**Drum trolley for 205-litre steel drums**

**Who needs it and why**
- Workshops, garages and small plants buy oil and cleaning fluid in 205 L drums.
- They need to lay a standing drum on its side, wheel it to its place and draw from it through a tap. Later they stand it up again.
- Hoists are rare in these shops. Up to two people can be found for the tipping, one for the moving.

**What it must fit**
- Standard steel drum: 572 mm across the shell, up to 595 mm over the rolling hoops, 873 mm long. The hoops lie near the third points of its length.
- Gross mass up to 250 kg.

**Goals and targets**
- Tipping and standing up: count on 650 N from one person and, if a second is needed, at most 500 N from the other.
- Moving: one person, with a pull of up to 200 N along the handle.
- Tapping: the drum's lowest edge at least 400 mm above the floor, with room for a can under the tap.
- Passes a doorway 800 mm wide with the drum on.
- Parked with a drum on, no longer than 1,200 mm.
- Empty mass no more than 13 kg, so that one person can lift it into a van.

**Environment**
- Indoors, on level, smooth floors.
- Regular drips of mineral oil, and oily hands.

**Volume and cost**
- 3,000 a year.
- Works cost no more than €80, complete and painted.

**Open**
- Processes and suppliers are the designer's choice.

The designer's answer:

## What a full drum asks for

250 kg is 2,450 N. I measure y from the handle-end posts towards the toe, and z from the floor. The lying drum's centre comes out at y = 416, z = 764.

There are three load cases: carrying, laying down and standing up. Laying down sizes most of the frame.

## Getting over the corner

The trolley stands on its toe end, a thin bar goes under the drum's rim, and the whole frame tips through 90° with the drum. The shape of its lower toe corner decides the effort.

A sloped corner, 130 mm high at 40° from the floor, puts the first pivot at z = 273. The starting moment is 2,450 N × 0.491 m = 1,200 N m. At 19° the tyres touch down, and the moment peaks at 2,450 × 0.529 = 1,300 N m. Past 66° the drum's weight carries it down, and has to be held back with up to 584 N at the grip, plus the trolley's own share.

At that peak, 650 N on the grip, square to the lever, gives 650 × 1.23 m = 800 N m. The second person supplies the other 500 N m at the drum's top rim: about 420 N, square to its 1.2 m arm.

| Choice | Taken | Rejected | Why it loses |
|---|---|---|---|
| Toe corner | sloped | square, same bend radius | starts at 1,450 N m; the second person needs 610 N, pushed level |
| Effort | two people | longer lever for one | 760 mm more lever, 690 MPa in its tube, grip 2.16 m up |
| Handle | slides in, comes out | fixed | 1,460 mm long when parked, and in the can's way |
| Drum seat | two V tubes | rolled saddles | another stock and process; a saddle fits one diameter |
| Fixed wheels | outside the frame | inside | half-track 198 mm instead of 302 under a centre 764 mm up |
| Frame tube | 25 x 2 | 25 x 3 | adds 4.0 kg |

## Four points of contact

Two V cradles, at y = 180 and 675, miss the hoops. Their flanks rise at 32°, so the drum centres itself and clears the top rails by 19 mm at the shell. The more loaded cradle takes 1,280 N. Its bending is 640 N × 92 mm = 59 N m, or 76 MPa in 25 x 2 tube.

With its ends taken as pinned, the top rail sees 632 N × 180 mm = 114 N m, or 148 MPa. In tipping I estimate 210 MPa in the side rails, still to be tested. This tube is S355, with a yield of 355 MPa.

The toe bar stops the drum at the toe end; towards the handle only friction holds it, and oil can take that away. Whether the strap, kept tight while towing, is enough or a stop is needed must be worked out before release. The drum's rim crosses it right over the flattened tips of the toe posts, so the bar itself hardly bends. The tips do: a standing drum bears on the bar's outer edge, and 1,225 N × 26 mm = 32 N m makes about 315 MPa where they are 4 mm thick. Whether they need a rib is to be settled before release.

## A lever that leans on the frame

The lever slides in a sleeve under the cradles. At working length 152 mm of tube stays inside. The hand is 683 mm outside the sleeve's mouth, and 650 N there would give 444 N m, or 368 MPa in a 25 x 4 tube: too much.

So a cross tube sits 4.4 mm below the lever. Play and bending bring the lever down onto it. Once the cross tube takes 650 N or more, the largest moment is 650 × 0.52 = 338 N m, or 280 MPa; that it does so is to be tested. The frame's 25 x 2 tube would see 439 MPa here.

Standing the drum up pulls the lever upwards with 584 N, which alone would put it at 331 of 355 MPa. So another cross tube sits as far above it. Once that one takes 584 N or more, the largest moment is 584 × 0.52 = 304 N m, or 252 MPa; this too is to be tested.

An M6 wing screw passes through sleeve and lever, in one of two holes 370 mm apart. The towing pull is carried by its shank, not by friction.

## Wheels and axle

The fixed wheels are bought: 200 x 40, polyurethane, rated at 250 kg. Midway through tipping they carry everything, including the hand's downward force, about 1,500 N each. That is 153 kg, already too much for a 150 kg rubber wheel. With a 100 kg person's whole weight on grip and axle, each carries (250 + 17 + 100) / 2 = 184 kg.

The axle is a 12.7 mm bar through an 18 x 2.5 tube. At the tube's end the bar sees 1,500 × 25 mm = 38 N m, or 187 MPa. Without the tube it would bend from the side frame, 52 mm away, at 388 MPa.

The bought swivel castors, 75 x 25 with brakes and rated at 125 kg, carry about 58 kg each. 650 N on the lever once they are down puts about 119 kg on each, too much for a 90 kg castor. Their brackets, 50 mm wide in S355, then see 236 of 355 MPa; 30 mm wide they would see 455 MPa.

## Making 3,000 a year for €80

The cost aim leads to one tube stock for the side frames, cradles and cross tubes, one 5 mm plate for the flat parts, bought wheels, and an axle that needs no turning. At this volume, bending and laser cutting need no press tools, though the squeezed tube ends need simple dies. Only the grip needs a mould.

Each side frame is a closed loop. Bent from one tube, its end would run into its own post on the bender, so it is two tubes, butt-welded over a splice in the bottom rail.

| Piece | Material | Process | What it asks of the shape |
|---|---|---|---|
| Side rail, rocker | S355 tube 25 x 2 | CNC bending; notched or pressed end | 55 mm radius, bends in one plane |
| Cradle, cross tube | S355 tube 25 x 2 | ends squeezed and notched; cradle bent | one cross tube length for four places |
| Splice | S235 tube | sawn, tumbled | slips into the rail's bore |
| Sleeve, lever, axle tube | S355 tube | sawn, drilled | stock sizes that slide together |
| Axle | S355 bright bar | cut, chamfered, drilled | split pins, no shoulders |
| Toe bar, gusset, castor bracket | S355MC plate, 5 mm | laser; bracket folded | inside radius of one thickness |
| Grip | NBR | moulded on a core pin | mould parts along its axis |

Also bought are the washers, split pins, nuts, wing screw and lever plug. A plain M16 washer, welded to the sleeve's inner end, stops the lever.

## Order of assembly

1. Weld each side loop over its splice.
2. Join the two sides with the cradles and cross tubes.
3. Weld on the toe bar, the axle in its tube, the castor brackets, the sleeve with its cap and nut, and the gusset.
4. Powder coat the frame, with the journals and the nut's thread masked, and the lever separately.
5. Fit castors, wheels, washers and split pins.
6. Push grip and plug onto the lever, slide it in and fit the wing screw.

## Check

The catch and the strap asked for below are not in the model that follows yet, and hold up its release.

| Target | Verdict |
|---|---|
| Carry 250 kg | to be tested; with the drum lying, the top rail comes closest, at 148 of 355 MPa with pinned ends, and a castor trailing sideways twists its bracket |
| Laying down, 650 N and 500 N | to be tested; the rim takes about 420 N pushed square to its arm, but about 500 N pushed level, which leaves nothing for the trolley's own weight. A longer lever or a fixed way of pushing has to be chosen, and the catch must also stop a slip past 66° |
| Standing up | missed: past the balance point both must hold back up to 1,300 N m, and nothing on the trolley catches the drum if one slips. A catch that takes this moment from a drum already moving has to be worked out. The effort is to be tested: the drum alone takes 584 N at the grip. The trolley's own weight comes on top, and the second person should take it |
| 200 N pull | to be tested; one shear plane of the screw holds about 2.8 kN, but the grip's hold on an oily lever and the rolling drag are open |
| Lowest edge 400 mm up | met: 466 mm at the hoops. The lever is taken out for the can |
| 800 mm doorway | met: 670 mm over the axle |
| 1,200 mm parked | met: 1,090 mm |
| 13 kg | missed: 16.7 kg |
| Oil | met by the materials: mineral oil swells plain rubber, but not the polyurethane of the tyres and castors or the NBR of the grip. The grip's hold on an oily lever is open, as said above |
| €80 | not costed; stock, work, coating and bought parts must be priced at 3,000 a year before release |

On mass, 8.1 m of frame tube weighs 9.2 kg, the lever 1.9, wheels and castors 2.3, and the rest 3.3. A 1.5 mm frame wall would still leave 14.5 kg and could take a propping cross tube to 346 MPa, close to its yield. I keep the strength and ask the buyer: may it weigh 16.7 kg plus the catch and the strap, with the lever lifted in separately?

Trade-offs that stay:

- Nothing hooks the drum's top rim. For the first and last 17° its centre lies outside the toe bar, so the second person or a strap must hold it in the cradles. The strap must be part of the trolley, and how it stays on the frame when not in use has to be worked out. It is 25 mm polyester webbing with a cam buckle, and goes round the drum and both top rails, between the hoops. There the drum pulls 2,450 N × 132 mm / 437 mm = 740 N on it: about 590 N in the webbing, on a rating of 1,250 N.
- With the trolley upright, the toe bar's face is 20 mm off the floor, so the drum must first be leaned away. That takes 800 N pushed level, too much for one person; the instructions, still to be written, must call for a pinch bar to lift the rim onto blocks set beyond the toe bar's reach, as the pinch bar itself would stand in its way. How the toe bar comes out from under a drum just stood up needs working out too.
- The castors' brakes are for parking only; a last push towards the toe end swings their pedals out from under the frame. In tipping the castors are off the floor, so a foot or chocks must hold the axle. The foot stays until the balance at 66°, since the tyres are off the floor for the first 19°; whether it holds the toe posts on oil is to be tested.
- The grip is only 400 mm up for towing, so the user stoops; the buyer has yet to be asked whether that will do.
- A kerb blow can bend the frame locally. A full drum is for level floors.

design.py (build123d, millimetres) builds the pieces and their assembly, and ends with product, the parts list, where each made piece names the folder of its shop programs. Its other words: bodies: what moves as one, the first standing still; joins: how the copies of a body hold; joints: a tree, each at 0 in the pose drawn; after: joints that move first; holds_by: the pair that keeps a setting, or hand, or load; flexible: thin and springy; stops: copies that meet at the end of a range; rolls: how it runs on the floor; order: each copy with the way it comes from, and how far; show: about six seconds of the product at work; comes_out: pulls right out; along: threaded on before the wire is fixed; in_place: wound, tied or threaded where it sits; carries: the load of its use; yearly: how many are made in a year; spec: the ratings, loads, sizes and flows of such a product.

FILE: design.py
"""Mobile stillage for one 205 litre drum. x runs across, y from the handle end to the toe."""
from math import asin, cos, degrees, pi, radians, sin, sqrt, tan

from build123d import *


# Frame, on the tubes' centre lines
TUBE_D = 25
TUBE_WALL = 2  # one stock for the whole frame, sized for tipping 250 kg
BEND_R = 55
WIDTH, LENGTH, TOP_Z = 500, 860, 568
ROCKER_RISE, ROCKER_ANGLE = 130, 40  # angle from the floor
CRADLE_YS = (180, 675)  # both miss the rolling hoops of a standard 205 L steel drum, 572 x 873
CRADLE_ANGLE, CRADLE_R = 32, 90
CROSS_ZS = (222, 371, 429.8)  # between the uprights; the upper two prop the lever, from below and above, as it bends under load
CROSS_Y = 630  # one between the bottom rails
COPE_SHORT = 7  # the top rail's notched end stops so far short of the upright's axis
# The bender's stock runs into itself if its end comes within half a diameter of the upright, so each side is two tubes.
SEAM_Y = 370  # they meet where the bottom rail's bending passes through zero, and the weld is dressed flush
SEAM_GAP, SPLICE_D, SPLICE_WALL, SPLICE_L = 1, 13 / 16 * 25.4, 1.5, 60  # a spigot of inch tube lines the seam up and backs its root
VENT_D, VENT_Y = 3, 105  # vents the welded loop
VENT_AT = 60  # from the side frame's axis, at one end of each cradle and cross tube

# Tube ends that are pressed flat
FLAT_RUN = 1.2 * TUBE_D
TIP_LAP = 22  # the upright's tip behind the toe bar
CROSS_ROUND, CROSS_FLAT = 442, 3
CRADLE_SQUEEZE = 22  # a cradle's ends are squeezed oval from so far short of the top rail's axis

# Toe bar and castor brackets
TOE_L, TOE_H, TOE_T, TOE_R, TOE_EASE = 552, 26, 5, 4, 1.5
TOE_Z = TOP_Z + 38
BRACKET_LEG, BRACKET_W, BRACKET_T, BRACKET_R = 80, 50, 5, 5
BRACKET_HOLE = 8.5  # for the castor's M8 stem

# Sleeve, lever and grip. The lever has no rim hook: a full drum is tipped by two, one on the grip and one pushing its top rim
SLEEVE_D, SLEEVE_WALL, SLEEVE_L, SLEEVE_Y = 30, 2, 525, 163
GUSSET_L, GUSSET_H, GUSSET_T, GUSSET_NOSE = 55, 20, 5, 3  # behind the first cradle; spreads the lever's moment into it
GUSSET_TOE, GUSSET_NOTCH_R = 8, 12.6
CLAMP_AT = 55  # from the sleeve's mouth
CLAMP_HOLE, BOSS_HOLE = 6.6, 15  # for the wing screw's shank under the nut, and for its boss opposite
LEVER_D, LEVER_Y = 25, -585
LEVER_WALL, LEVER_L = 4, 900
LEVER_HOLE = 7  # the wing screw passes through one hole at working length, and through another when stowed
GRIP_L, GRIP_D, GRIP_END, GRIP_HOLE = 135, 29, 3, 6
GRIP_BORE, GRIP_LEAD = 23.6, 1.5  # as moulded; it stretches 6% onto the lever
GRIP_RIB_D, GRIP_RIBBED, GRIP_COLLAR = 32, 90, 10
GRIP_GROOVES, GRIP_PITCH, GRIP_GROOVE_R = 17, 4.6, 0.8

# Axle: one bright bar right through a tube, whose ends are the wheels' shoulders
AXLE_D, AXLE_L, AXLE_CHAMFER = 12.7, 670, 1  # half-inch bar, runs in the wheel's 13 bore
AXLE_TUBE_D, SHOULDER_X = 18, 277
AXLE_TUBE_WALL, PLUG_WELD_D = 2.5, 8  # the bar is plug-welded from below, in the middle
PIN_HOLE = 3.2  # for a split pin ISO 1234
END_FLOAT = 1.2

# Bought wheel, with a parallel plain bore
WHEEL_D, TYRE_W, TYRE_CROWN, TYRE_SHOULDER, TYRE_BAND_D = 200, 40, 1.5, 3, 176
HUB_D, HUB_L, HUB_BORE = 19, 44, 13
RIM_D, RIM_W, DISH_D, DISH_SLOPE = 140, 38, 116, 3
WHEEL_WALL, DRAFT = 3, 1
RIBS, RIB_T, RIB_DIP, RIB_END = 16, 2, 7, 14  # heights from the wheel's middle plane
RING_D, INNER_RIB_H = 70, 15
TREAD_PITCHES, TREAD_DEPTH, TREAD_DRAFT = 32, 2.5, 25
TREAD_ROW, TREAD_APEX, TREAD_WAIST, TREAD_STUD, TREAD_TIE = 9.5, 7.6, 3, 5.6, 3.4  # at the grooves' floor

# Bought swivel castor; its balls, races and brake shoe stay undrawn
CASTOR_H, CASTOR_D, CASTOR_W, CASTOR_TRAIL, CASTOR_Y = 100, 75, 25, 29, 7
STEM_D, STEM_L = 8, 16  # M8
COLLAR_AF, COLLAR_H, HEAD_D, CAP_H, RACE_H = 24, 5, 46, 10, 4
FORK_T, FORK_GAP, FORK_SKIRT, FORK_EYE = 2, 30, 5, 8
KING_D, RIVET_D, GUARD_D, CASTOR_RIM_D = 12, 8, 47, 58
CASTOR_PLAY = 0.2
PEDAL_L = 50  # the brake's

# Bought fasteners
WASHER_BORE, WASHER_D, WASHER_T = 13, 28, 2.5  # BS 4320 form C, M12
LOCK_BORE, LOCK_D, LOCK_T = 8.1, 14.8, 2  # DIN 127 B, M8
NUT_AF, NUT_H = 13, 6.8  # ISO 4032, M8
CLAMP_NUT_AF, CLAMP_NUT_H = 10, 9  # DIN 6330, M6, drawn with two flat faces
SCREW_D, SCREW_L = 6, 40  # wing screw DIN 316, M6
WING_SPAN, WING_H, WING_T, BOSS_D, BOSS_TOP_D, BOSS_H = 33, 17, 3.3, 13, 11, 8  # on the sleeve's far side
PIN_D, PIN_EYE, PIN_WRAP = 2.8, 5.6, 50  # ISO 1234, 3.2
PLUG_HEAD, PLUG_DEEP, PLUG_STEM_D, PLUG_SKIN = 3, 14, 14.6, 1  # in the lever's inner end
PLUG_RIBS, PLUG_RIB_D, PLUG_RIB_T = 5, 18, 0.8  # as sold; they fold back in the lever's bore
STOP_BORE, STOP_T = 17, 3  # washer ISO 7089, M16, welded over the sleeve's inner end as the lever's stop

# Places that follow from the sizes
SIDE_X = WIDTH / 2
RAIL_Z = CASTOR_H + BRACKET_T + TUBE_D / 2
KNEE_Z = RAIL_Z + ROCKER_RISE
HEEL_Y = LENGTH - ROCKER_RISE / tan(radians(ROCKER_ANGLE))
AXLE_Z = WHEEL_D / 2
AXLE_Y = (HEEL_Y - BEND_R * tan(radians(ROCKER_ANGLE / 2))  # the axle touches the outside of the heel bend
          + sqrt((BEND_R + (TUBE_D + AXLE_TUBE_D) / 2) ** 2 - (RAIL_Z + BEND_R - AXLE_Z) ** 2))
CRADLE_DROP = SIDE_X * tan(radians(CRADLE_ANGLE))
SLEEVE_Z = TOP_Z - CRADLE_DROP + CRADLE_R * (1 / cos(radians(CRADLE_ANGLE)) - 1) - (TUBE_D + SLEEVE_D) / 2
CLAMP_Y = SLEEVE_Y + CLAMP_AT
LEVER_X = SLEEVE_WALL - (SLEEVE_D - LEVER_D) / 2  # the screw's boss presses the lever against the wall under the nut
BRACKET_Y = -TUBE_D / 2 - BRACKET_T
WHEEL_X = SHOULDER_X + WASHER_T + (HUB_L + END_FLOAT) / 2
OUTER_WASHER_X = SHOULDER_X + WASHER_T + HUB_L + END_FLOAT
PIN_X = OUTER_WASHER_X + WASHER_T + PIN_HOLE / 2
CASTOR_AXLE = CASTOR_D / 2 - CASTOR_H
FORK_TOP = -COLLAR_H - CAP_H - CASTOR_PLAY - RACE_H
STROKE_OUT = LEVER_Y + LEVER_L + PLUG_HEAD - SLEEVE_Y  # the overlap at working length
STROKE_IN = SLEEVE_L - STROKE_OUT  # stowed, the grip is still a hand's width outside the cross tube
LEVER_HOLES_AT = (CLAMP_Y - LEVER_Y, CLAMP_Y - LEVER_Y - STROKE_IN)
SCREW_TURNS = SCREW_L + 2  # until its tip has left the lever

RAIL_PATH = [(SEAM_Y - SEAM_GAP / 2, RAIL_Z), (0, RAIL_Z), (0, TOP_Z), (LENGTH - COPE_SHORT, TOP_Z)]
ROCKER_PATH = [(LENGTH, TOE_Z + TIP_LAP), (LENGTH, KNEE_Z), (HEEL_Y, RAIL_Z), (SEAM_Y + SEAM_GAP / 2, RAIL_Z)]
UP = (Align.CENTER, Align.CENTER, Align.MIN)
DOWN = (Align.CENTER, Align.CENTER, Align.MAX)


def ring(d, wall):
    with BuildSketch() as section:
        Circle(d / 2)
        Circle(d / 2 - wall, mode=Mode.SUBTRACT)
    return section.sketch


def squeezed_end(plane, flat):
    """A tube's end, round on the plane and pressed shut further along its normal."""
    inside = pi * (TUBE_D - TUBE_WALL) / 2 - TUBE_WALL
    with BuildPart() as end:
        with BuildSketch(plane):
            Circle(TUBE_D / 2)
        with BuildSketch(plane.offset(FLAT_RUN)) as shut:
            SlotOverall(inside + 2 * TUBE_WALL, 2 * TUBE_WALL)
        loft()
        extrude(shut.sketch, amount=flat)
        with BuildSketch(plane):
            Circle(TUBE_D / 2 - TUBE_WALL)
        with BuildSketch(plane.offset(FLAT_RUN)):
            SlotOverall(inside, 0.05)
        loft(mode=Mode.SUBTRACT)
    return end.part


def bent_tube(plane, corners, radius):
    with BuildPart() as tube:
        with BuildLine(plane) as path:
            FilletPolyline(*corners, radius=radius)
        with BuildSketch(Plane(path.line @ 0, z_dir=path.line % 0)):
            add(ring(TUBE_D, TUBE_WALL))
        sweep()
    return tube.part


def make_side_rail():
    """Bottom rail, handle-end upright and top rail."""
    with BuildPart() as rail:
        add(bent_tube(Plane.YZ, RAIL_PATH, BEND_R))
        with Locations((0, LENGTH, TOP_Z)):
            Cylinder(TUBE_D / 2, 2 * TUBE_D, mode=Mode.SUBTRACT)
        with Locations(Location((0, VENT_Y, RAIL_Z), (0, 90, 0))):
            Cylinder(VENT_D / 2, 2 * TUBE_D, mode=Mode.SUBTRACT)
    return rail.part


def make_rocker():
    """Toe upright with its flattened tip, slope and heel."""
    neck = TOE_Z - FLAT_RUN
    with BuildPart() as rocker:
        add(bent_tube(Plane.YZ, [(LENGTH, neck), *ROCKER_PATH[1:]], BEND_R))
        add(squeezed_end(Plane((0, LENGTH, neck)), TIP_LAP))
    return rocker.part


def make_splice():
    with BuildPart() as splice:
        extrude(ring(SPLICE_D, SPLICE_WALL), amount=SPLICE_L)
    return splice.part


def cradle_path(short):
    """The cradle's centre line, ending so far short of the top rails' axes."""
    x, z = SIDE_X - short * cos(radians(CRADLE_ANGLE)), -short * sin(radians(CRADLE_ANGLE))
    return [(-x, z), (0, -CRADLE_DROP), (x, z)]


def make_cradle():
    start, vee, end = cradle_path(CRADLE_SQUEEZE)
    with BuildPart() as cradle:
        add(bent_tube(Plane.XZ, [start, vee, end], CRADLE_R))
        for x, z in (start, end):
            add(squeezed_end(Plane((x, 0, z), x_dir=(0, 1, 0), z_dir=(x, 0, z + CRADLE_DROP)), CROSS_FLAT))
        with BuildSketch(Plane.XZ):
            with Locations((-SIDE_X, 0), (SIDE_X, 0)):
                Circle(TUBE_D / 2)
        extrude(amount=TUBE_D, both=True, mode=Mode.SUBTRACT)
        with BuildSketch(Plane.XZ):
            with Locations(cradle_path(VENT_AT)[0]):
                Circle(VENT_D / 2)
        extrude(amount=-TUBE_D, mode=Mode.SUBTRACT)
    return cradle.part


def make_cross_tube():
    with BuildPart() as tube:
        with BuildSketch(Plane.YZ):
            add(ring(TUBE_D, TUBE_WALL))
        extrude(amount=CROSS_ROUND / 2, both=True)
        for s in (-1, 1):
            add(squeezed_end(Plane((s * CROSS_ROUND / 2, 0, 0), x_dir=(0, 0, 1), z_dir=(s, 0, 0)), CROSS_FLAT))
        with Locations((-SIDE_X, 0, 0), (SIDE_X, 0, 0)):  # the notch takes off the flat and leaves an oval mouth
            Cylinder(TUBE_D / 2, 2 * TUBE_D, mode=Mode.SUBTRACT)
        with Locations(Location((VENT_AT - SIDE_X, 0, 0), (-90, 0, 0))):
            Cylinder(VENT_D / 2, TUBE_D, align=UP, mode=Mode.SUBTRACT)
    return tube.part


def make_toe_bar():
    with BuildPart() as bar:
        with BuildSketch() as outline:
            Rectangle(TOE_L, TOE_H, align=(Align.CENTER, Align.MIN))
            fillet(outline.vertices().group_by(Axis.Y)[-1], TOE_R)
            fillet(outline.vertices().group_by(Axis.Y)[0], TOE_EASE)
        extrude(amount=TOE_T)
    return bar.part


def make_castor_bracket():
    with BuildPart() as bracket:
        with BuildSketch(Plane.YZ) as section:
            Polygon((0, 0), (BRACKET_LEG, 0), (BRACKET_LEG, BRACKET_T), (BRACKET_T, BRACKET_T),
                    (BRACKET_T, BRACKET_LEG), (0, BRACKET_LEG), align=None)
            fillet(section.vertices().sort_by_distance((BRACKET_T, BRACKET_T, 0))[0], BRACKET_R)
            fillet(section.vertices().sort_by_distance((0, 0, 0))[0], BRACKET_R + BRACKET_T)
        extrude(amount=BRACKET_W / 2, both=True)
        with Locations((0, CASTOR_Y - BRACKET_Y, BRACKET_T)):
            Hole(BRACKET_HOLE / 2, BRACKET_T)
    return bracket.part


def make_sleeve():
    with BuildPart() as sleeve:
        extrude(ring(SLEEVE_D, SLEEVE_WALL), amount=SLEEVE_L)
        for side, d in ((-1, CLAMP_HOLE), (1, BOSS_HOLE)):
            with Locations(Location((0, 0, CLAMP_AT), (0, side * 90, 0))):
                Cylinder(d / 2, SLEEVE_D, align=UP, mode=Mode.SUBTRACT)
    return sleeve.part


def make_gusset():
    """Its foot, along x, stands on the sleeve; the cradle lies in its notch, over the origin."""
    with BuildPart() as gusset:
        with BuildSketch():
            Polygon((GUSSET_TOE, 0), (GUSSET_L, 0), (GUSSET_L, GUSSET_NOSE), (TUBE_D / 2 + GUSSET_NOSE, GUSSET_H), (GUSSET_TOE, GUSSET_H), align=None)
            with Locations((0, TUBE_D / 2)):
                Circle(GUSSET_NOTCH_R, mode=Mode.SUBTRACT)
        extrude(amount=GUSSET_T)
    return gusset.part


def make_lever():
    with BuildPart() as lever:
        extrude(ring(LEVER_D, LEVER_WALL), amount=LEVER_L)
        with Locations(*[Location((0, 0, at), (0, 90, 0)) for at in LEVER_HOLES_AT]):
            Cylinder(LEVER_HOLE / 2, 2 * LEVER_D, mode=Mode.SUBTRACT)
    return lever.part


def make_grip():
    step = GRIP_L - GRIP_RIBBED
    with BuildPart() as grip:
        with BuildSketch(Plane.XZ) as section:
            Polygon((GRIP_HOLE / 2, 0), (GRIP_D / 2, 0), (GRIP_D / 2, step), (GRIP_RIB_D / 2, step), (GRIP_RIB_D / 2, GRIP_L),
                    (GRIP_BORE / 2 + GRIP_LEAD, GRIP_L), (GRIP_BORE / 2, GRIP_L - GRIP_LEAD), (GRIP_BORE / 2, GRIP_END),
                    (GRIP_HOLE / 2, GRIP_END), align=None)
            fillet(section.vertices().group_by(Axis.Y)[0].sort_by(Axis.X)[-1], GRIP_END / 2)
            with Locations(*[(GRIP_RIB_D / 2, GRIP_L - GRIP_COLLAR - k * GRIP_PITCH) for k in range(GRIP_GROOVES)]):
                Circle(GRIP_GROOVE_R, mode=Mode.SUBTRACT)
        revolve(axis=Axis.Z)
    return grip.part


def make_axle_tube():
    with BuildPart() as tube:
        extrude(ring(AXLE_TUBE_D, AXLE_TUBE_WALL), amount=2 * SHOULDER_X)
        with Locations(Location((0, 0, SHOULDER_X), (0, 90, 0))):
            Cylinder(PLUG_WELD_D / 2, AXLE_TUBE_D, align=UP, mode=Mode.SUBTRACT)
    return tube.part


def make_axle():
    with BuildPart() as axle:
        Cylinder(AXLE_D / 2, AXLE_L)
        chamfer(axle.edges().filter_by(GeomType.CIRCLE), AXLE_CHAMFER)
        with Locations(*[Location((0, 0, s * PIN_X), (0, 90, 0)) for s in (-1, 1)]):
            Cylinder(PIN_HOLE / 2, 2 * AXLE_D, mode=Mode.SUBTRACT)
    return axle.part


def make_wheel_centre():
    """+z is the outer face. Hub, dished web and rim are one wall."""
    bore, hub, dish, rim = HUB_BORE / 2, HUB_D / 2, DISH_D / 2, RIM_D / 2
    wall, web, face, end = WHEEL_WALL, WHEEL_WALL / 2, RIM_W / 2, HUB_L / 2
    lean, foot = face * tan(radians(DRAFT)), dish - DISH_SLOPE
    with BuildPart() as outer_ribs:
        with BuildSketch():
            with PolarLocations((hub + dish) / 2, RIBS):
                Rectangle(dish - hub + 1, RIB_T)
        extrude(amount=face, taper=DRAFT / 2)
        with BuildSketch(Plane.XZ):
            with BuildLine():
                ThreePointArc((hub - 1, face), ((hub + dish) / 2, RIB_DIP), (dish + 1, RIB_END))
                Polyline((dish + 1, RIB_END), (dish + 1, end), (hub - 1, end), (hub - 1, face))
            make_face()
        revolve(axis=Axis.Z, mode=Mode.SUBTRACT)
    with BuildPart() as centre:
        with BuildSketch(Plane.XY.offset(face - web)):  # inner ribs, up into the hollow of the rim
            with PolarLocations((hub + rim - wall) / 2, RIBS):
                Rectangle(rim - wall - hub + 2, RIB_T)
        extrude(amount=-(face - web + INNER_RIB_H), taper=DRAFT / 2)
        Cone(foot + web, dish + web, face, align=UP, mode=Mode.SUBTRACT)
        with BuildSketch(Plane.XZ) as section:
            Polygon((bore, -end), (hub, -end), (hub + lean, -web), (foot + wall, -web), (dish + wall, face - wall),
                    (rim - wall - lean, face - wall), (rim - wall + lean, -face), (rim, -face), (rim, face), (dish, face),
                    (foot, web), (hub + lean, web), (hub, end), (bore, end), align=None)
            fillet(section.vertices().sort_by_distance((dish, face, 0))[0], wall)
            corners = section.vertices().filter_by_position(Axis.X, hub, rim - 1).filter_by_position(Axis.Y, -wall, face - wall)
            fillet(corners, wall / 4)
            with Locations((RING_D / 2, 0)):
                Trapezoid(RIB_T + lean, INNER_RIB_H + 1, 90 - DRAFT, rotation=180, align=(Align.CENTER, Align.MIN))
        revolve(axis=Axis.Z)
        add(outer_ribs.part)
    return centre.part


def make_tyre():
    seat, band, edge, side, wide = RIM_D / 2, TYRE_BAND_D / 2, WHEEL_D / 2 - TYRE_CROWN, RIM_W / 2, TYRE_W / 2
    with BuildPart() as grooves:  # one pitch: two diamond studs on a tie bar, each between two chevron grooves
        with BuildSketch(Plane.YZ.offset(WHEEL_D / 2 - TREAD_DEPTH)):
            zigzag = [(TREAD_APEX if k % 2 else TREAD_WAIST, k * TREAD_ROW) for k in range(-2, 3)]
            Polygon((TREAD_TIE / 2, -TYRE_W / 2), (TREAD_WAIST, -TYRE_W / 2), *zigzag, (TREAD_WAIST, TYRE_W / 2), (TREAD_TIE / 2, TYRE_W / 2), align=None)
            with Locations((0, -TREAD_ROW), (0, TREAD_ROW)):
                RegularPolygon(TREAD_STUD, 4, mode=Mode.SUBTRACT)
        extrude(amount=TREAD_DEPTH + 0.2, taper=-TREAD_DRAFT)
        mirror(about=Plane.XZ)
    with BuildPart() as tyre:
        with BuildSketch(Plane.XZ) as section:
            with BuildLine():
                Line((seat, side), (seat, -side))
                for s in (-1, 1):  # the sidewall steps out to a band under the tread
                    Polyline((seat, s * side), (band, s * side), (band + wide - side, s * wide), (edge, s * side))
                ThreePointArc((edge, -side), (WHEEL_D / 2, 0), (edge, side))
            make_face()
            fillet(section.vertices().group_by(Axis.X)[-1], TYRE_SHOULDER)
        revolve(axis=Axis.Z)
        with PolarLocations(0, TREAD_PITCHES):
            add(grooves.part, mode=Mode.SUBTRACT)
    return tyre.part


def make_castor_head():
    with BuildPart() as head:
        with Locations((0, 0, -COLLAR_H)):
            Cylinder(HEAD_D / 2, CAP_H, align=DOWN)
        fillet(head.edges().sort_by(Axis.Z)[-1], 0.8 * CAP_H)
        with BuildSketch():  # a spanner holds the stem here while its nut is tightened
            RegularPolygon(COLLAR_AF / 2, 6, major_radius=False)
        extrude(amount=-COLLAR_H)
        Cylinder(KING_D / 2, FORK_T + CASTOR_PLAY - FORK_TOP, align=DOWN)
        with Locations((0, 0, FORK_TOP - FORK_T - CASTOR_PLAY)):
            Cylinder(COLLAR_AF / 2, FORK_T, align=DOWN)  # lower retainer
        Cylinder(STEM_D / 2, STEM_L, align=UP)
        chamfer(head.edges().sort_by(Axis.Z)[-1], 1)
    return head.part

def make_castor_fork():
    """The swivel axis is z, and the wheel trails toward +y."""
    front, back, outside = -HEAD_D / 2, CASTOR_TRAIL + FORK_EYE, FORK_GAP / 2 + FORK_T
    with BuildPart() as fork:
        for inset, mode in ((0, Mode.ADD), (FORK_T, Mode.SUBTRACT)):
            with BuildSketch(Plane.XY.offset(FORK_TOP - inset)) as plan:
                Circle(HEAD_D / 2 - inset)
                Rectangle(2 * (outside - inset), back + inset, align=(Align.CENTER, Align.MIN))
                fillet(plan.vertices().filter_by_position(Axis.Y, 1, HEAD_D / 2), FORK_EYE + inset)
            extrude(amount=-CASTOR_H, mode=mode)
        with BuildSketch(Plane.YZ):
            with BuildLine():
                eye = CenterArc((CASTOR_TRAIL, CASTOR_AXLE), FORK_EYE, 210, 150)
                Polyline(eye @ 1, (back - FORK_T, FORK_TOP), (front, FORK_TOP), (front, FORK_TOP - FORK_SKIRT))
                SagittaArc((front, FORK_TOP - FORK_SKIRT), eye @ 0, FORK_SKIRT)
            make_face()
        extrude(amount=HEAD_D, both=True, mode=Mode.INTERSECT)
        with Locations((0, CASTOR_TRAIL, FORK_TOP)):
            Box(CASTOR_W, PEDAL_L, FORK_T, align=(Align.CENTER, Align.MIN, Align.MAX))  # brake pedal, released
        with Locations((0, 0, FORK_TOP)):
            Cylinder(HEAD_D / 2, RACE_H, align=UP)
            fillet(fork.edges().sort_by(Axis.Z)[-1], RACE_H / 2)
            Cylinder(KING_D / 2 + CASTOR_PLAY, 3 * RACE_H, mode=Mode.SUBTRACT)
        for s in (-1, 1):
            with Locations(Location((0, CASTOR_TRAIL, CASTOR_AXLE), (0, s * 90, 0))):
                Cylinder(RIVET_D / 2, outside, align=UP)
            with Locations(Location((s * outside, CASTOR_TRAIL, CASTOR_AXLE), (0, s * 90, 0))):
                Cone(RIVET_D / 2 + 1, RIVET_D / 4, FORK_T, align=UP)  # rivet head
            with Locations(Location((s * FORK_GAP / 2, CASTOR_TRAIL, CASTOR_AXLE), (0, s * 90, 0))):
                Cone(GUARD_D / 2, FORK_EYE, (FORK_GAP - CASTOR_W) / 2 - CASTOR_PLAY, align=DOWN)  # thread guard
    return fork.part


def make_castor_wheel():
    with BuildPart() as wheel:
        extrude(ring(CASTOR_RIM_D, (CASTOR_RIM_D - RIVET_D - CASTOR_PLAY) / 2), amount=CASTOR_W / 2, both=True)
    return wheel.part


def make_castor_tread():
    with BuildPart() as tread:
        extrude(ring(CASTOR_D, (CASTOR_D - CASTOR_RIM_D) / 2), amount=CASTOR_W / 2, both=True)
        fillet(tread.edges().filter_by(GeomType.CIRCLE).group_by(SortBy.RADIUS)[-1], CASTOR_W / 4)
    return tread.part


def make_washer():
    with BuildPart() as washer:
        extrude(ring(WASHER_D, (WASHER_D - WASHER_BORE) / 2), amount=WASHER_T)
    return washer.part

def make_spring_washer():
    with BuildPart() as washer:
        extrude(ring(LOCK_D, (LOCK_D - LOCK_BORE) / 2), amount=LOCK_T)
        with Locations(Location((LOCK_D / 2, 0, LOCK_T / 2), (30, 0, 0))):
            Box(LOCK_D / 2, 0.5, 4 * LOCK_T, mode=Mode.SUBTRACT)
    return washer.part


def hex_nut(d, af, height):
    with BuildPart() as nut:
        Cylinder(af * 0.58, height, align=UP)
        chamfer(nut.edges().filter_by(GeomType.CIRCLE), af * 0.06)
        with BuildSketch():
            RegularPolygon(af / 2, 6, major_radius=False)
        extrude(amount=height, mode=Mode.INTERSECT)
        Cylinder(d / 2, height, align=UP, mode=Mode.SUBTRACT)
    return nut.part


def make_castor_nut():
    return hex_nut(STEM_D, NUT_AF, NUT_H)


def make_clamp_nut():
    return hex_nut(SCREW_D, CLAMP_NUT_AF, CLAMP_NUT_H)


def make_clamp_screw():
    lobe = WING_SPAN / 6
    with BuildPart() as screw:
        Cylinder(SCREW_D / 2, SCREW_L, align=DOWN)
        chamfer(screw.edges().sort_by(Axis.Z)[0], SCREW_D / 10)
        Cone(BOSS_D / 2, BOSS_TOP_D / 2, BOSS_H, align=UP)
        for s in (-1, 1):
            with BuildSketch(Plane.XZ):
                with Locations((s * (WING_SPAN / 2 - lobe), WING_H - lobe)):
                    Circle(lobe)
                with Locations((s * BOSS_TOP_D / 4, 0.55 * BOSS_H)):
                    Rectangle(BOSS_TOP_D / 4, 0.7 * BOSS_H)
                make_hull()
            extrude(amount=WING_T / 2, both=True)
    return screw.part


def make_end_plug():
    with BuildPart() as plug:
        Cylinder(LEVER_D / 2, PLUG_HEAD, align=UP)
        fillet(plug.edges().sort_by(Axis.Z)[-1], PLUG_HEAD / 2)
        Cylinder(PLUG_STEM_D / 2, PLUG_DEEP, align=DOWN)
        with Locations(*[(0, 0, -PLUG_DEEP * (k + 1) / PLUG_RIBS) for k in range(PLUG_RIBS)]):
            Cylinder(PLUG_RIB_D / 2, PLUG_RIB_T, align=UP)
        Cylinder(PLUG_STEM_D / 2 - PLUG_SKIN, PLUG_DEEP, align=DOWN, mode=Mode.SUBTRACT)
    return plug.part


def make_sleeve_cap():
    with BuildPart() as cap:
        extrude(ring(SLEEVE_D, (SLEEVE_D - STOP_BORE) / 2), amount=STOP_T)
    return cap.part


def make_split_pin():
    """Half-round wire: the eye above the journal, the legs through it and curled round it below."""
    gap, bend_r, wrap_r = 0.03, PIN_HOLE / 2, (AXLE_D + PIN_D) / 2 + 0.1
    turn, eye_r = asin((gap + bend_r) / (wrap_r - bend_r)), PIN_EYE / 2 - PIN_D / 4
    with BuildPart() as pin:
        with BuildLine(Plane.XZ):
            leg = Line((gap, AXLE_D / 2 + PIN_D / 4), (gap, (bend_r - wrap_r) * cos(turn)))
            bend = JernArc(leg @ 1, leg % 1, bend_r, 90 + degrees(turn))
            JernArc(bend @ 1, bend % 1, wrap_r, PIN_WRAP)
        with BuildSketch():
            with Locations((gap, 0)):
                Circle(PIN_D / 2)
            split(bisect_by=Plane.YZ.offset(gap))
        sweep()
        mirror(about=Plane.YZ)
        with Locations(Location((0, 0, (AXLE_D + PIN_EYE) / 2), (90, 0, 0))):
            Torus(eye_r, PIN_D / 4)
    return pin.part


if __name__ == "__main__":
    side_rail, rocker, cradle, cross_tube = make_side_rail(), make_rocker(), make_cradle(), make_cross_tube()
    centre, tyre, washer, split_pin = make_wheel_centre(), make_tyre(), make_washer(), make_split_pin()
    head, fork, castor_wheel, tread = make_castor_head(), make_castor_fork(), make_castor_wheel(), make_castor_tread()
    bracket, splice, spring_washer, nut = make_castor_bracket(), make_splice(), make_spring_washer(), make_castor_nut()
    sides = (-1, 1)
    on_axle = lambda s, x: Location((s * x, AXLE_Y, AXLE_Z), (0, s * 90, 0))
    on_stem = lambda s, z: Location((s * SIDE_X, CASTOR_Y, CASTOR_H + z))
    on_rivet = lambda s: Location((s * SIDE_X, CASTOR_Y + CASTOR_TRAIL, CASTOR_D / 2), (0, 90, 0))
    in_sleeve = lambda x, y: Location((x, y, SLEEVE_Z), (-90, 0, 0))
    on_clamp = lambda x: Location((x, CLAMP_Y, SLEEVE_Z), (0, 90, 0))
    assembly = Compound(children=[
        *[Pos(s * SIDE_X, 0, 0) * side_rail for s in sides],  # Side rail
        *[Pos(s * SIDE_X, 0, 0) * rocker for s in sides],  # Rocker
        *[Location((s * SIDE_X, SEAM_Y - SPLICE_L / 2, RAIL_Z), (-90, 0, 0)) * splice for s in sides],  # Splice
        *[Pos(0, y, TOP_Z) * cradle for y in CRADLE_YS],  # Cradle
        *[Pos(0, 0, z) * cross_tube for z in CROSS_ZS],  # Cross tube
        Location((0, CROSS_Y, RAIL_Z), (-90, 0, 0)) * cross_tube,  # Cross tube-4
        Location((0, LENGTH - TUBE_WALL, TOE_Z), (90, 0, 0)) * make_toe_bar(),  # Toe bar-1
        *[Pos(s * SIDE_X, BRACKET_Y, CASTOR_H) * bracket for s in sides],  # Castor bracket
        on_axle(1, -SHOULDER_X) * make_axle_tube(),  # Axle tube-1
        on_axle(1, 0) * make_axle(),  # Axle-1
        in_sleeve(0, SLEEVE_Y) * make_sleeve(),  # Sleeve-1
        in_sleeve(0, SLEEVE_Y + SLEEVE_L) * make_sleeve_cap(),  # Sleeve cap-1
        Location((-GUSSET_T / 2, CRADLE_YS[0], SLEEVE_Z + SLEEVE_D / 2), (90, 90, 0)) * make_gusset(),  # Gusset-1
        on_clamp(-SLEEVE_D / 2 - CLAMP_NUT_H) * make_clamp_nut(),  # Clamp nut-1
        on_clamp(LEVER_X + LEVER_D / 2) * make_clamp_screw(),  # Clamp screw-1
        in_sleeve(LEVER_X, LEVER_Y) * make_lever(),  # Lever-1
        in_sleeve(LEVER_X, LEVER_Y - GRIP_END) * make_grip(),  # Grip-1
        in_sleeve(LEVER_X, LEVER_Y + LEVER_L) * make_end_plug(),  # End plug-1
        *[on_axle(s, WHEEL_X) * centre for s in sides],  # Wheel centre
        *[on_axle(s, WHEEL_X) * tyre for s in sides],  # Tyre
        *[on_axle(s, x) * washer for x in (SHOULDER_X, OUTER_WASHER_X) for s in sides],  # Washer
        *[Location((s * PIN_X, AXLE_Y, AXLE_Z), (0, 0, 90)) * split_pin for s in sides],  # Split pin
        *[on_stem(s, 0) * head for s in sides],  # Castor head
        *[on_stem(s, 0) * fork for s in sides],  # Castor fork
        *[on_rivet(s) * castor_wheel for s in sides],  # Castor wheel
        *[on_rivet(s) * tread for s in sides],  # Castor tread
        *[on_stem(s, BRACKET_T) * spring_washer for s in sides],  # Spring washer
        *[on_stem(s, BRACKET_T + LOCK_T) * nut for s in sides],  # Castor nut
    ])

RED = "#cc3733 paint"
STEEL, MILD = "structural steel S355", "mild steel S235"
CASTOR = "swivel castor 75 x 25 with brake, polyurethane tread, stem M8 x 16, 125 kg"
WHEEL = "solid wheel 200 x 40, bore 13, plain bearing, polyurethane, 250 kg"
ENDS = ((1, -1, "left"), (2, 1, "right"))  # copy number, side, name
BETWEEN_RAILS = ["Cradle-1", "Cradle-2", "Cross tube-1", "Cross tube-2", "Cross tube-3"]

product = {
    "name": "Mobile drum stillage, 205 L",
    "yearly": 3000,
    "pieces": {
        "Side rail": {"folder": "side_rail", "material": STEEL, "finish": RED},
        "Rocker": {"folder": "rocker", "material": STEEL, "finish": RED},
        "Splice": {"folder": "splice", "material": MILD, "finish": "steel"},
        "Cradle": {"folder": "cradle", "material": STEEL, "finish": RED},
        "Cross tube": {"folder": "cross_tube", "material": STEEL, "finish": RED},
        "Toe bar": {"folder": "toe_bar", "material": STEEL, "finish": RED},
        "Castor bracket": {"folder": "castor_bracket", "material": STEEL, "finish": RED},
        "Axle tube": {"folder": "axle_tube", "material": STEEL, "finish": RED},
        "Axle": {"folder": "axle", "material": STEEL, "finish": RED},  # its journals are masked and greased
        "Sleeve": {"folder": "sleeve", "material": STEEL, "finish": RED},
        "Gusset": {"folder": "gusset", "material": STEEL, "finish": RED},
        "Lever": {"folder": "lever", "material": STEEL, "finish": RED},
        "Grip": {"folder": "grip", "material": "rubber NBR", "finish": "black rubber"},
        "Wheel centre": {"bought": WHEEL, "material": "PP", "finish": "black plastic", "grams": 140},
        "Tyre": {"bought": WHEEL, "material": "TPU", "finish": "black plastic", "grams": 700},
        "Sleeve cap": {"bought": "plain washer ISO 7089 M16, 17 x 30 x 3, bare steel", "material": MILD, "finish": RED, "grams": 11},
        "Clamp nut": {"bought": "tall hexagon nut DIN 6330 M6, A2", "material": "stainless steel 304", "finish": "stainless steel", "grams": 4,
                     "threads": [{"male": False, "d": SCREW_D, "pitch": 1, "from": [0, 0, 0], "to": [0, 0, CLAMP_NUT_H]}]},
        "Clamp screw": {"bought": "wing screw M6 x 40, DIN 316, zinc steel", "material": "malleable iron and steel 4.6", "finish": "zinc steel", "grams": 19,
                        "threads": [{"male": True, "d": SCREW_D, "pitch": 1, "from": [0, 0, -SCREW_L], "to": [0, 0, 0]}]},
        "Washer": {"bought": "plain washer BS 4320 form C M12, 13 x 28 x 2.5", "material": "zinc steel", "finish": "zinc steel", "grams": 9},
        "Split pin": {"bought": "opened split pin ISO1234 3.2 x 20, zinc-plated steel", "material": "mild steel", "finish": "zinc steel", "grams": 1.4},
        "End plug": {"bought": "ribbed plug for round tube 25 x 4", "material": "polyethylene", "finish": "black plastic", "grams": 2, "flexible": True},
        "Castor head": {"bought": CASTOR, "material": "zinc steel", "finish": "zinc steel", "grams": 65,
                        "threads": [{"male": True, "d": STEM_D, "pitch": 1.25, "from": [0, 0, 0], "to": [0, 0, STEM_L]}]},
        "Castor fork": {"bought": CASTOR, "material": "zinc steel", "finish": "zinc steel", "grams": 170},
        "Castor wheel": {"bought": CASTOR, "material": "PP", "finish": "light grey plastic", "grams": 40},
        "Castor tread": {"bought": CASTOR, "material": "TPU", "finish": "#5c5f5c plastic", "grams": 50},
        "Spring washer": {"bought": "spring lock washer M8, DIN 127 B, 8.1 x 14.8 x 2", "material": "spring steel", "finish": "blackened steel", "grams": 1.6},
        "Castor nut": {"bought": "ISO4032 M8", "finish": "zinc steel"},
    },
    "bodies": {
        "frame": ["Side rail-1"],
        "lever": ["Lever-1", "Grip-1", "End plug-1"],
        "screw": ["Clamp screw-1"],
        **{f"{name} wheel": [f"Wheel centre-{n}", f"Tyre-{n}"] for n, s, name in ENDS},
        **{f"{name} fork": [f"Castor fork-{n}"] for n, s, name in ENDS},
        **{f"{name} castor": [f"Castor wheel-{n}", f"Castor tread-{n}"] for n, s, name in ENDS},
    },
    "joins": [  # MIG welds, TIG at the clamp nut; their beads, which also fill the crotches where round tubes cross, are undrawn
        *[[piece, f"Side rail-{n}", "weld"] for n in (1, 2) for piece in (f"Rocker-{n}", *BETWEEN_RAILS, f"Castor bracket-{n}")],
        *[[piece, f"Rocker-{n}", "weld"] for n in (1, 2) for piece in ("Cross tube-4", "Toe bar-1", "Axle tube-1")],
        *[[f"Splice-{n}", f"{piece}-{n}", "weld"] for n in (1, 2) for piece in ("Side rail", "Rocker")],  # one bead, through the seam's gap
        ["Axle-1", "Axle tube-1", "weld"],  # at the plug hole only: the shoulders stay clean for the washers
        *[["Sleeve-1", piece, "weld"] for piece in ("Cradle-1", "Cradle-2", "Gusset-1", "Sleeve cap-1", "Clamp nut-1")],
        ["Gusset-1", "Cradle-1", "weld"],
        *[[piece, "Lever-1", "press"] for piece in ("Grip-1", "End plug-1")],
    ],
    "joints": [
        {"name": "clamp", "type": "screw", "on": "frame", "moves": "screw", "at": [0, CLAMP_Y, SLEEVE_Z], "axis": [-1, 0, 0], "pitch": 1,
         "range": [-SCREW_TURNS * 360, 0], "comes_out": True},
        {"name": "lever", "type": "turn-slide", "on": "frame", "moves": "lever", "at": [LEVER_X, SLEEVE_Y, SLEEVE_Z], "axis": [0, 1, 0],
         "range": [-STROKE_OUT, STROKE_IN], "comes_out": True, "after": {"clamp": -SCREW_TURNS * 360}, "holds_by": ["Clamp screw-1", "Lever-1"]},
        *[{"name": f"{name} wheel", "type": "hinge", "on": "frame", "moves": f"{name} wheel", "at": [s * WHEEL_X, AXLE_Y, AXLE_Z], "axis": [1, 0, 0]}
          for n, s, name in ENDS],
        *[{"name": f"{name} swivel", "type": "hinge", "on": "frame", "moves": f"{name} fork", "at": [s * SIDE_X, CASTOR_Y, CASTOR_H], "axis": [0, 0, 1]}
          for n, s, name in ENDS],
        *[{"name": f"{name} castor", "type": "hinge", "on": f"{name} fork", "moves": f"{name} castor",
           "at": [s * SIDE_X, CASTOR_Y + CASTOR_TRAIL, CASTOR_D / 2], "axis": [1, 0, 0]} for n, s, name in ENDS],
    ],
    "stops": [{"joint": "lever.slide", "at": STROKE_IN, "between": ["End plug-1", "Sleeve cap-1"]}],
    # The whole frame also tips through 90 degrees, on the rockers' knees and then on the tyres; only its rolling is listed
    "rolls": {"along": [0, -1, 0], "wheels": [pair for n, s, name in ENDS
                                              for pair in ([f"{name} wheel", f"Tyre-{n}"], [f"{name} castor", f"Castor tread-{n}"])]},
    "order": [
        *[{"group": f"{name} side", "steps": [{"put": [f"Side rail-{n}"]},
                                              *[{"put": [f"{piece}-{n}"], "from": [0, 1, 0], "travel": 40} for piece in ("Splice", "Rocker")]]}
          for n, s, name in ENDS],
        {"put": ["@left side"]},
        {"put": [*BETWEEN_RAILS, "Cross tube-4"], "from": [1, 0, 0], "travel": 40},
        {"put": ["@right side"], "from": [1, 0, 0], "travel": 40},
        {"put": ["Toe bar-1"], "from": [0, 0, 1], "travel": 40},
        {"group": "axle", "steps": [{"put": ["Axle tube-1"]}, {"put": ["Axle-1"], "from": [1, 0, 0], "travel": AXLE_L}]},
        {"put": ["@axle"], "from": [0, 0, -1], "travel": 30},
        {"put": ["Castor bracket-1", "Castor bracket-2"], "from": [0, 0, -1], "travel": 90},
        {"group": "sleeve", "steps": [{"put": ["Sleeve-1"]}, {"put": ["Sleeve cap-1"], "from": [0, 1, 0], "travel": 20},
                                      {"put": ["Clamp nut-1"], "from": [-1, 0, 0], "travel": 20}]},  # the nut is set on a screw through the sleeve
        {"put": ["@sleeve"], "from": [0, 0, -1], "travel": 40},  # on a mandrel that holds it midway between the upper two cross tubes
        {"put": ["Gusset-1"], "from": [0, 1, 0], "travel": 20},  # the frame is then powder coated, with the nut masked
        {"put": ["Spring washer-1", "Spring washer-2"], "from": [1, 0, 0], "travel": 40},
        {"put": ["Castor nut-1", "Castor nut-2"], "from": [1, 0, 0], "travel": 40},  # held in a spanner while the stems are screwed up into them
        *[step for n, s, name in ENDS for step in (
            {"put": [f"Castor {part}-{n}" for part in ("head", "fork", "wheel", "tread")], "from": [0, 0, -1], "travel": 30},
            {"put": [f"Washer-{n}"], "from": [s, 0, 0], "travel": 70},
            {"put": [f"Wheel centre-{n}", f"Tyre-{n}"], "from": [s, 0, 0], "travel": 70},
            {"put": [f"Washer-{n + 2}"], "from": [s, 0, 0], "travel": 20},
            {"put": [f"Split pin-{n}"], "in_place": "opened"})],  # pushed through straight, then curled
        {"group": "lever", "steps": [{"put": ["Lever-1"]}, {"put": ["Grip-1"], "from": [0, -1, 0], "travel": GRIP_L + 10},
                                     {"put": ["End plug-1"], "from": [0, 1, 0], "travel": 20}]},
        {"put": ["@lever"], "from": [0, -1, 0], "travel": STROKE_OUT + 20},
        {"put": ["Clamp screw-1"], "from": [1, 0, 0], "travel": SCREW_L + 10},
    ],
    "show": [
        {"move": {"roll": 400}, "seconds": 1.5},
        {"move": {"clamp": -SCREW_TURNS * 360}, "seconds": 0.8},
        {"move": {"lever.slide": STROKE_IN}, "seconds": 1},
        {"move": {"clamp": 0}, "seconds": 0.8},
        {"move": {"left swivel": 180, "right swivel": 180}, "seconds": 0.8},
        {"move": {"roll": 0}, "seconds": 1.5},
    ],
    "carries": [{"on": ["Cradle-1", "Cradle-2"], "newtons": 2450}],  # a full drum, 250 kg
    # Tipping 250 kg takes 1300 N m at most: one person's full weight on the grip gives 800, and 420 N on the drum's top rim the rest
    "spec": {"grams": 16650, "loads": [{"on": "Grip-1", "newtons": 650, "way": [0, 0, -1]}]},
}
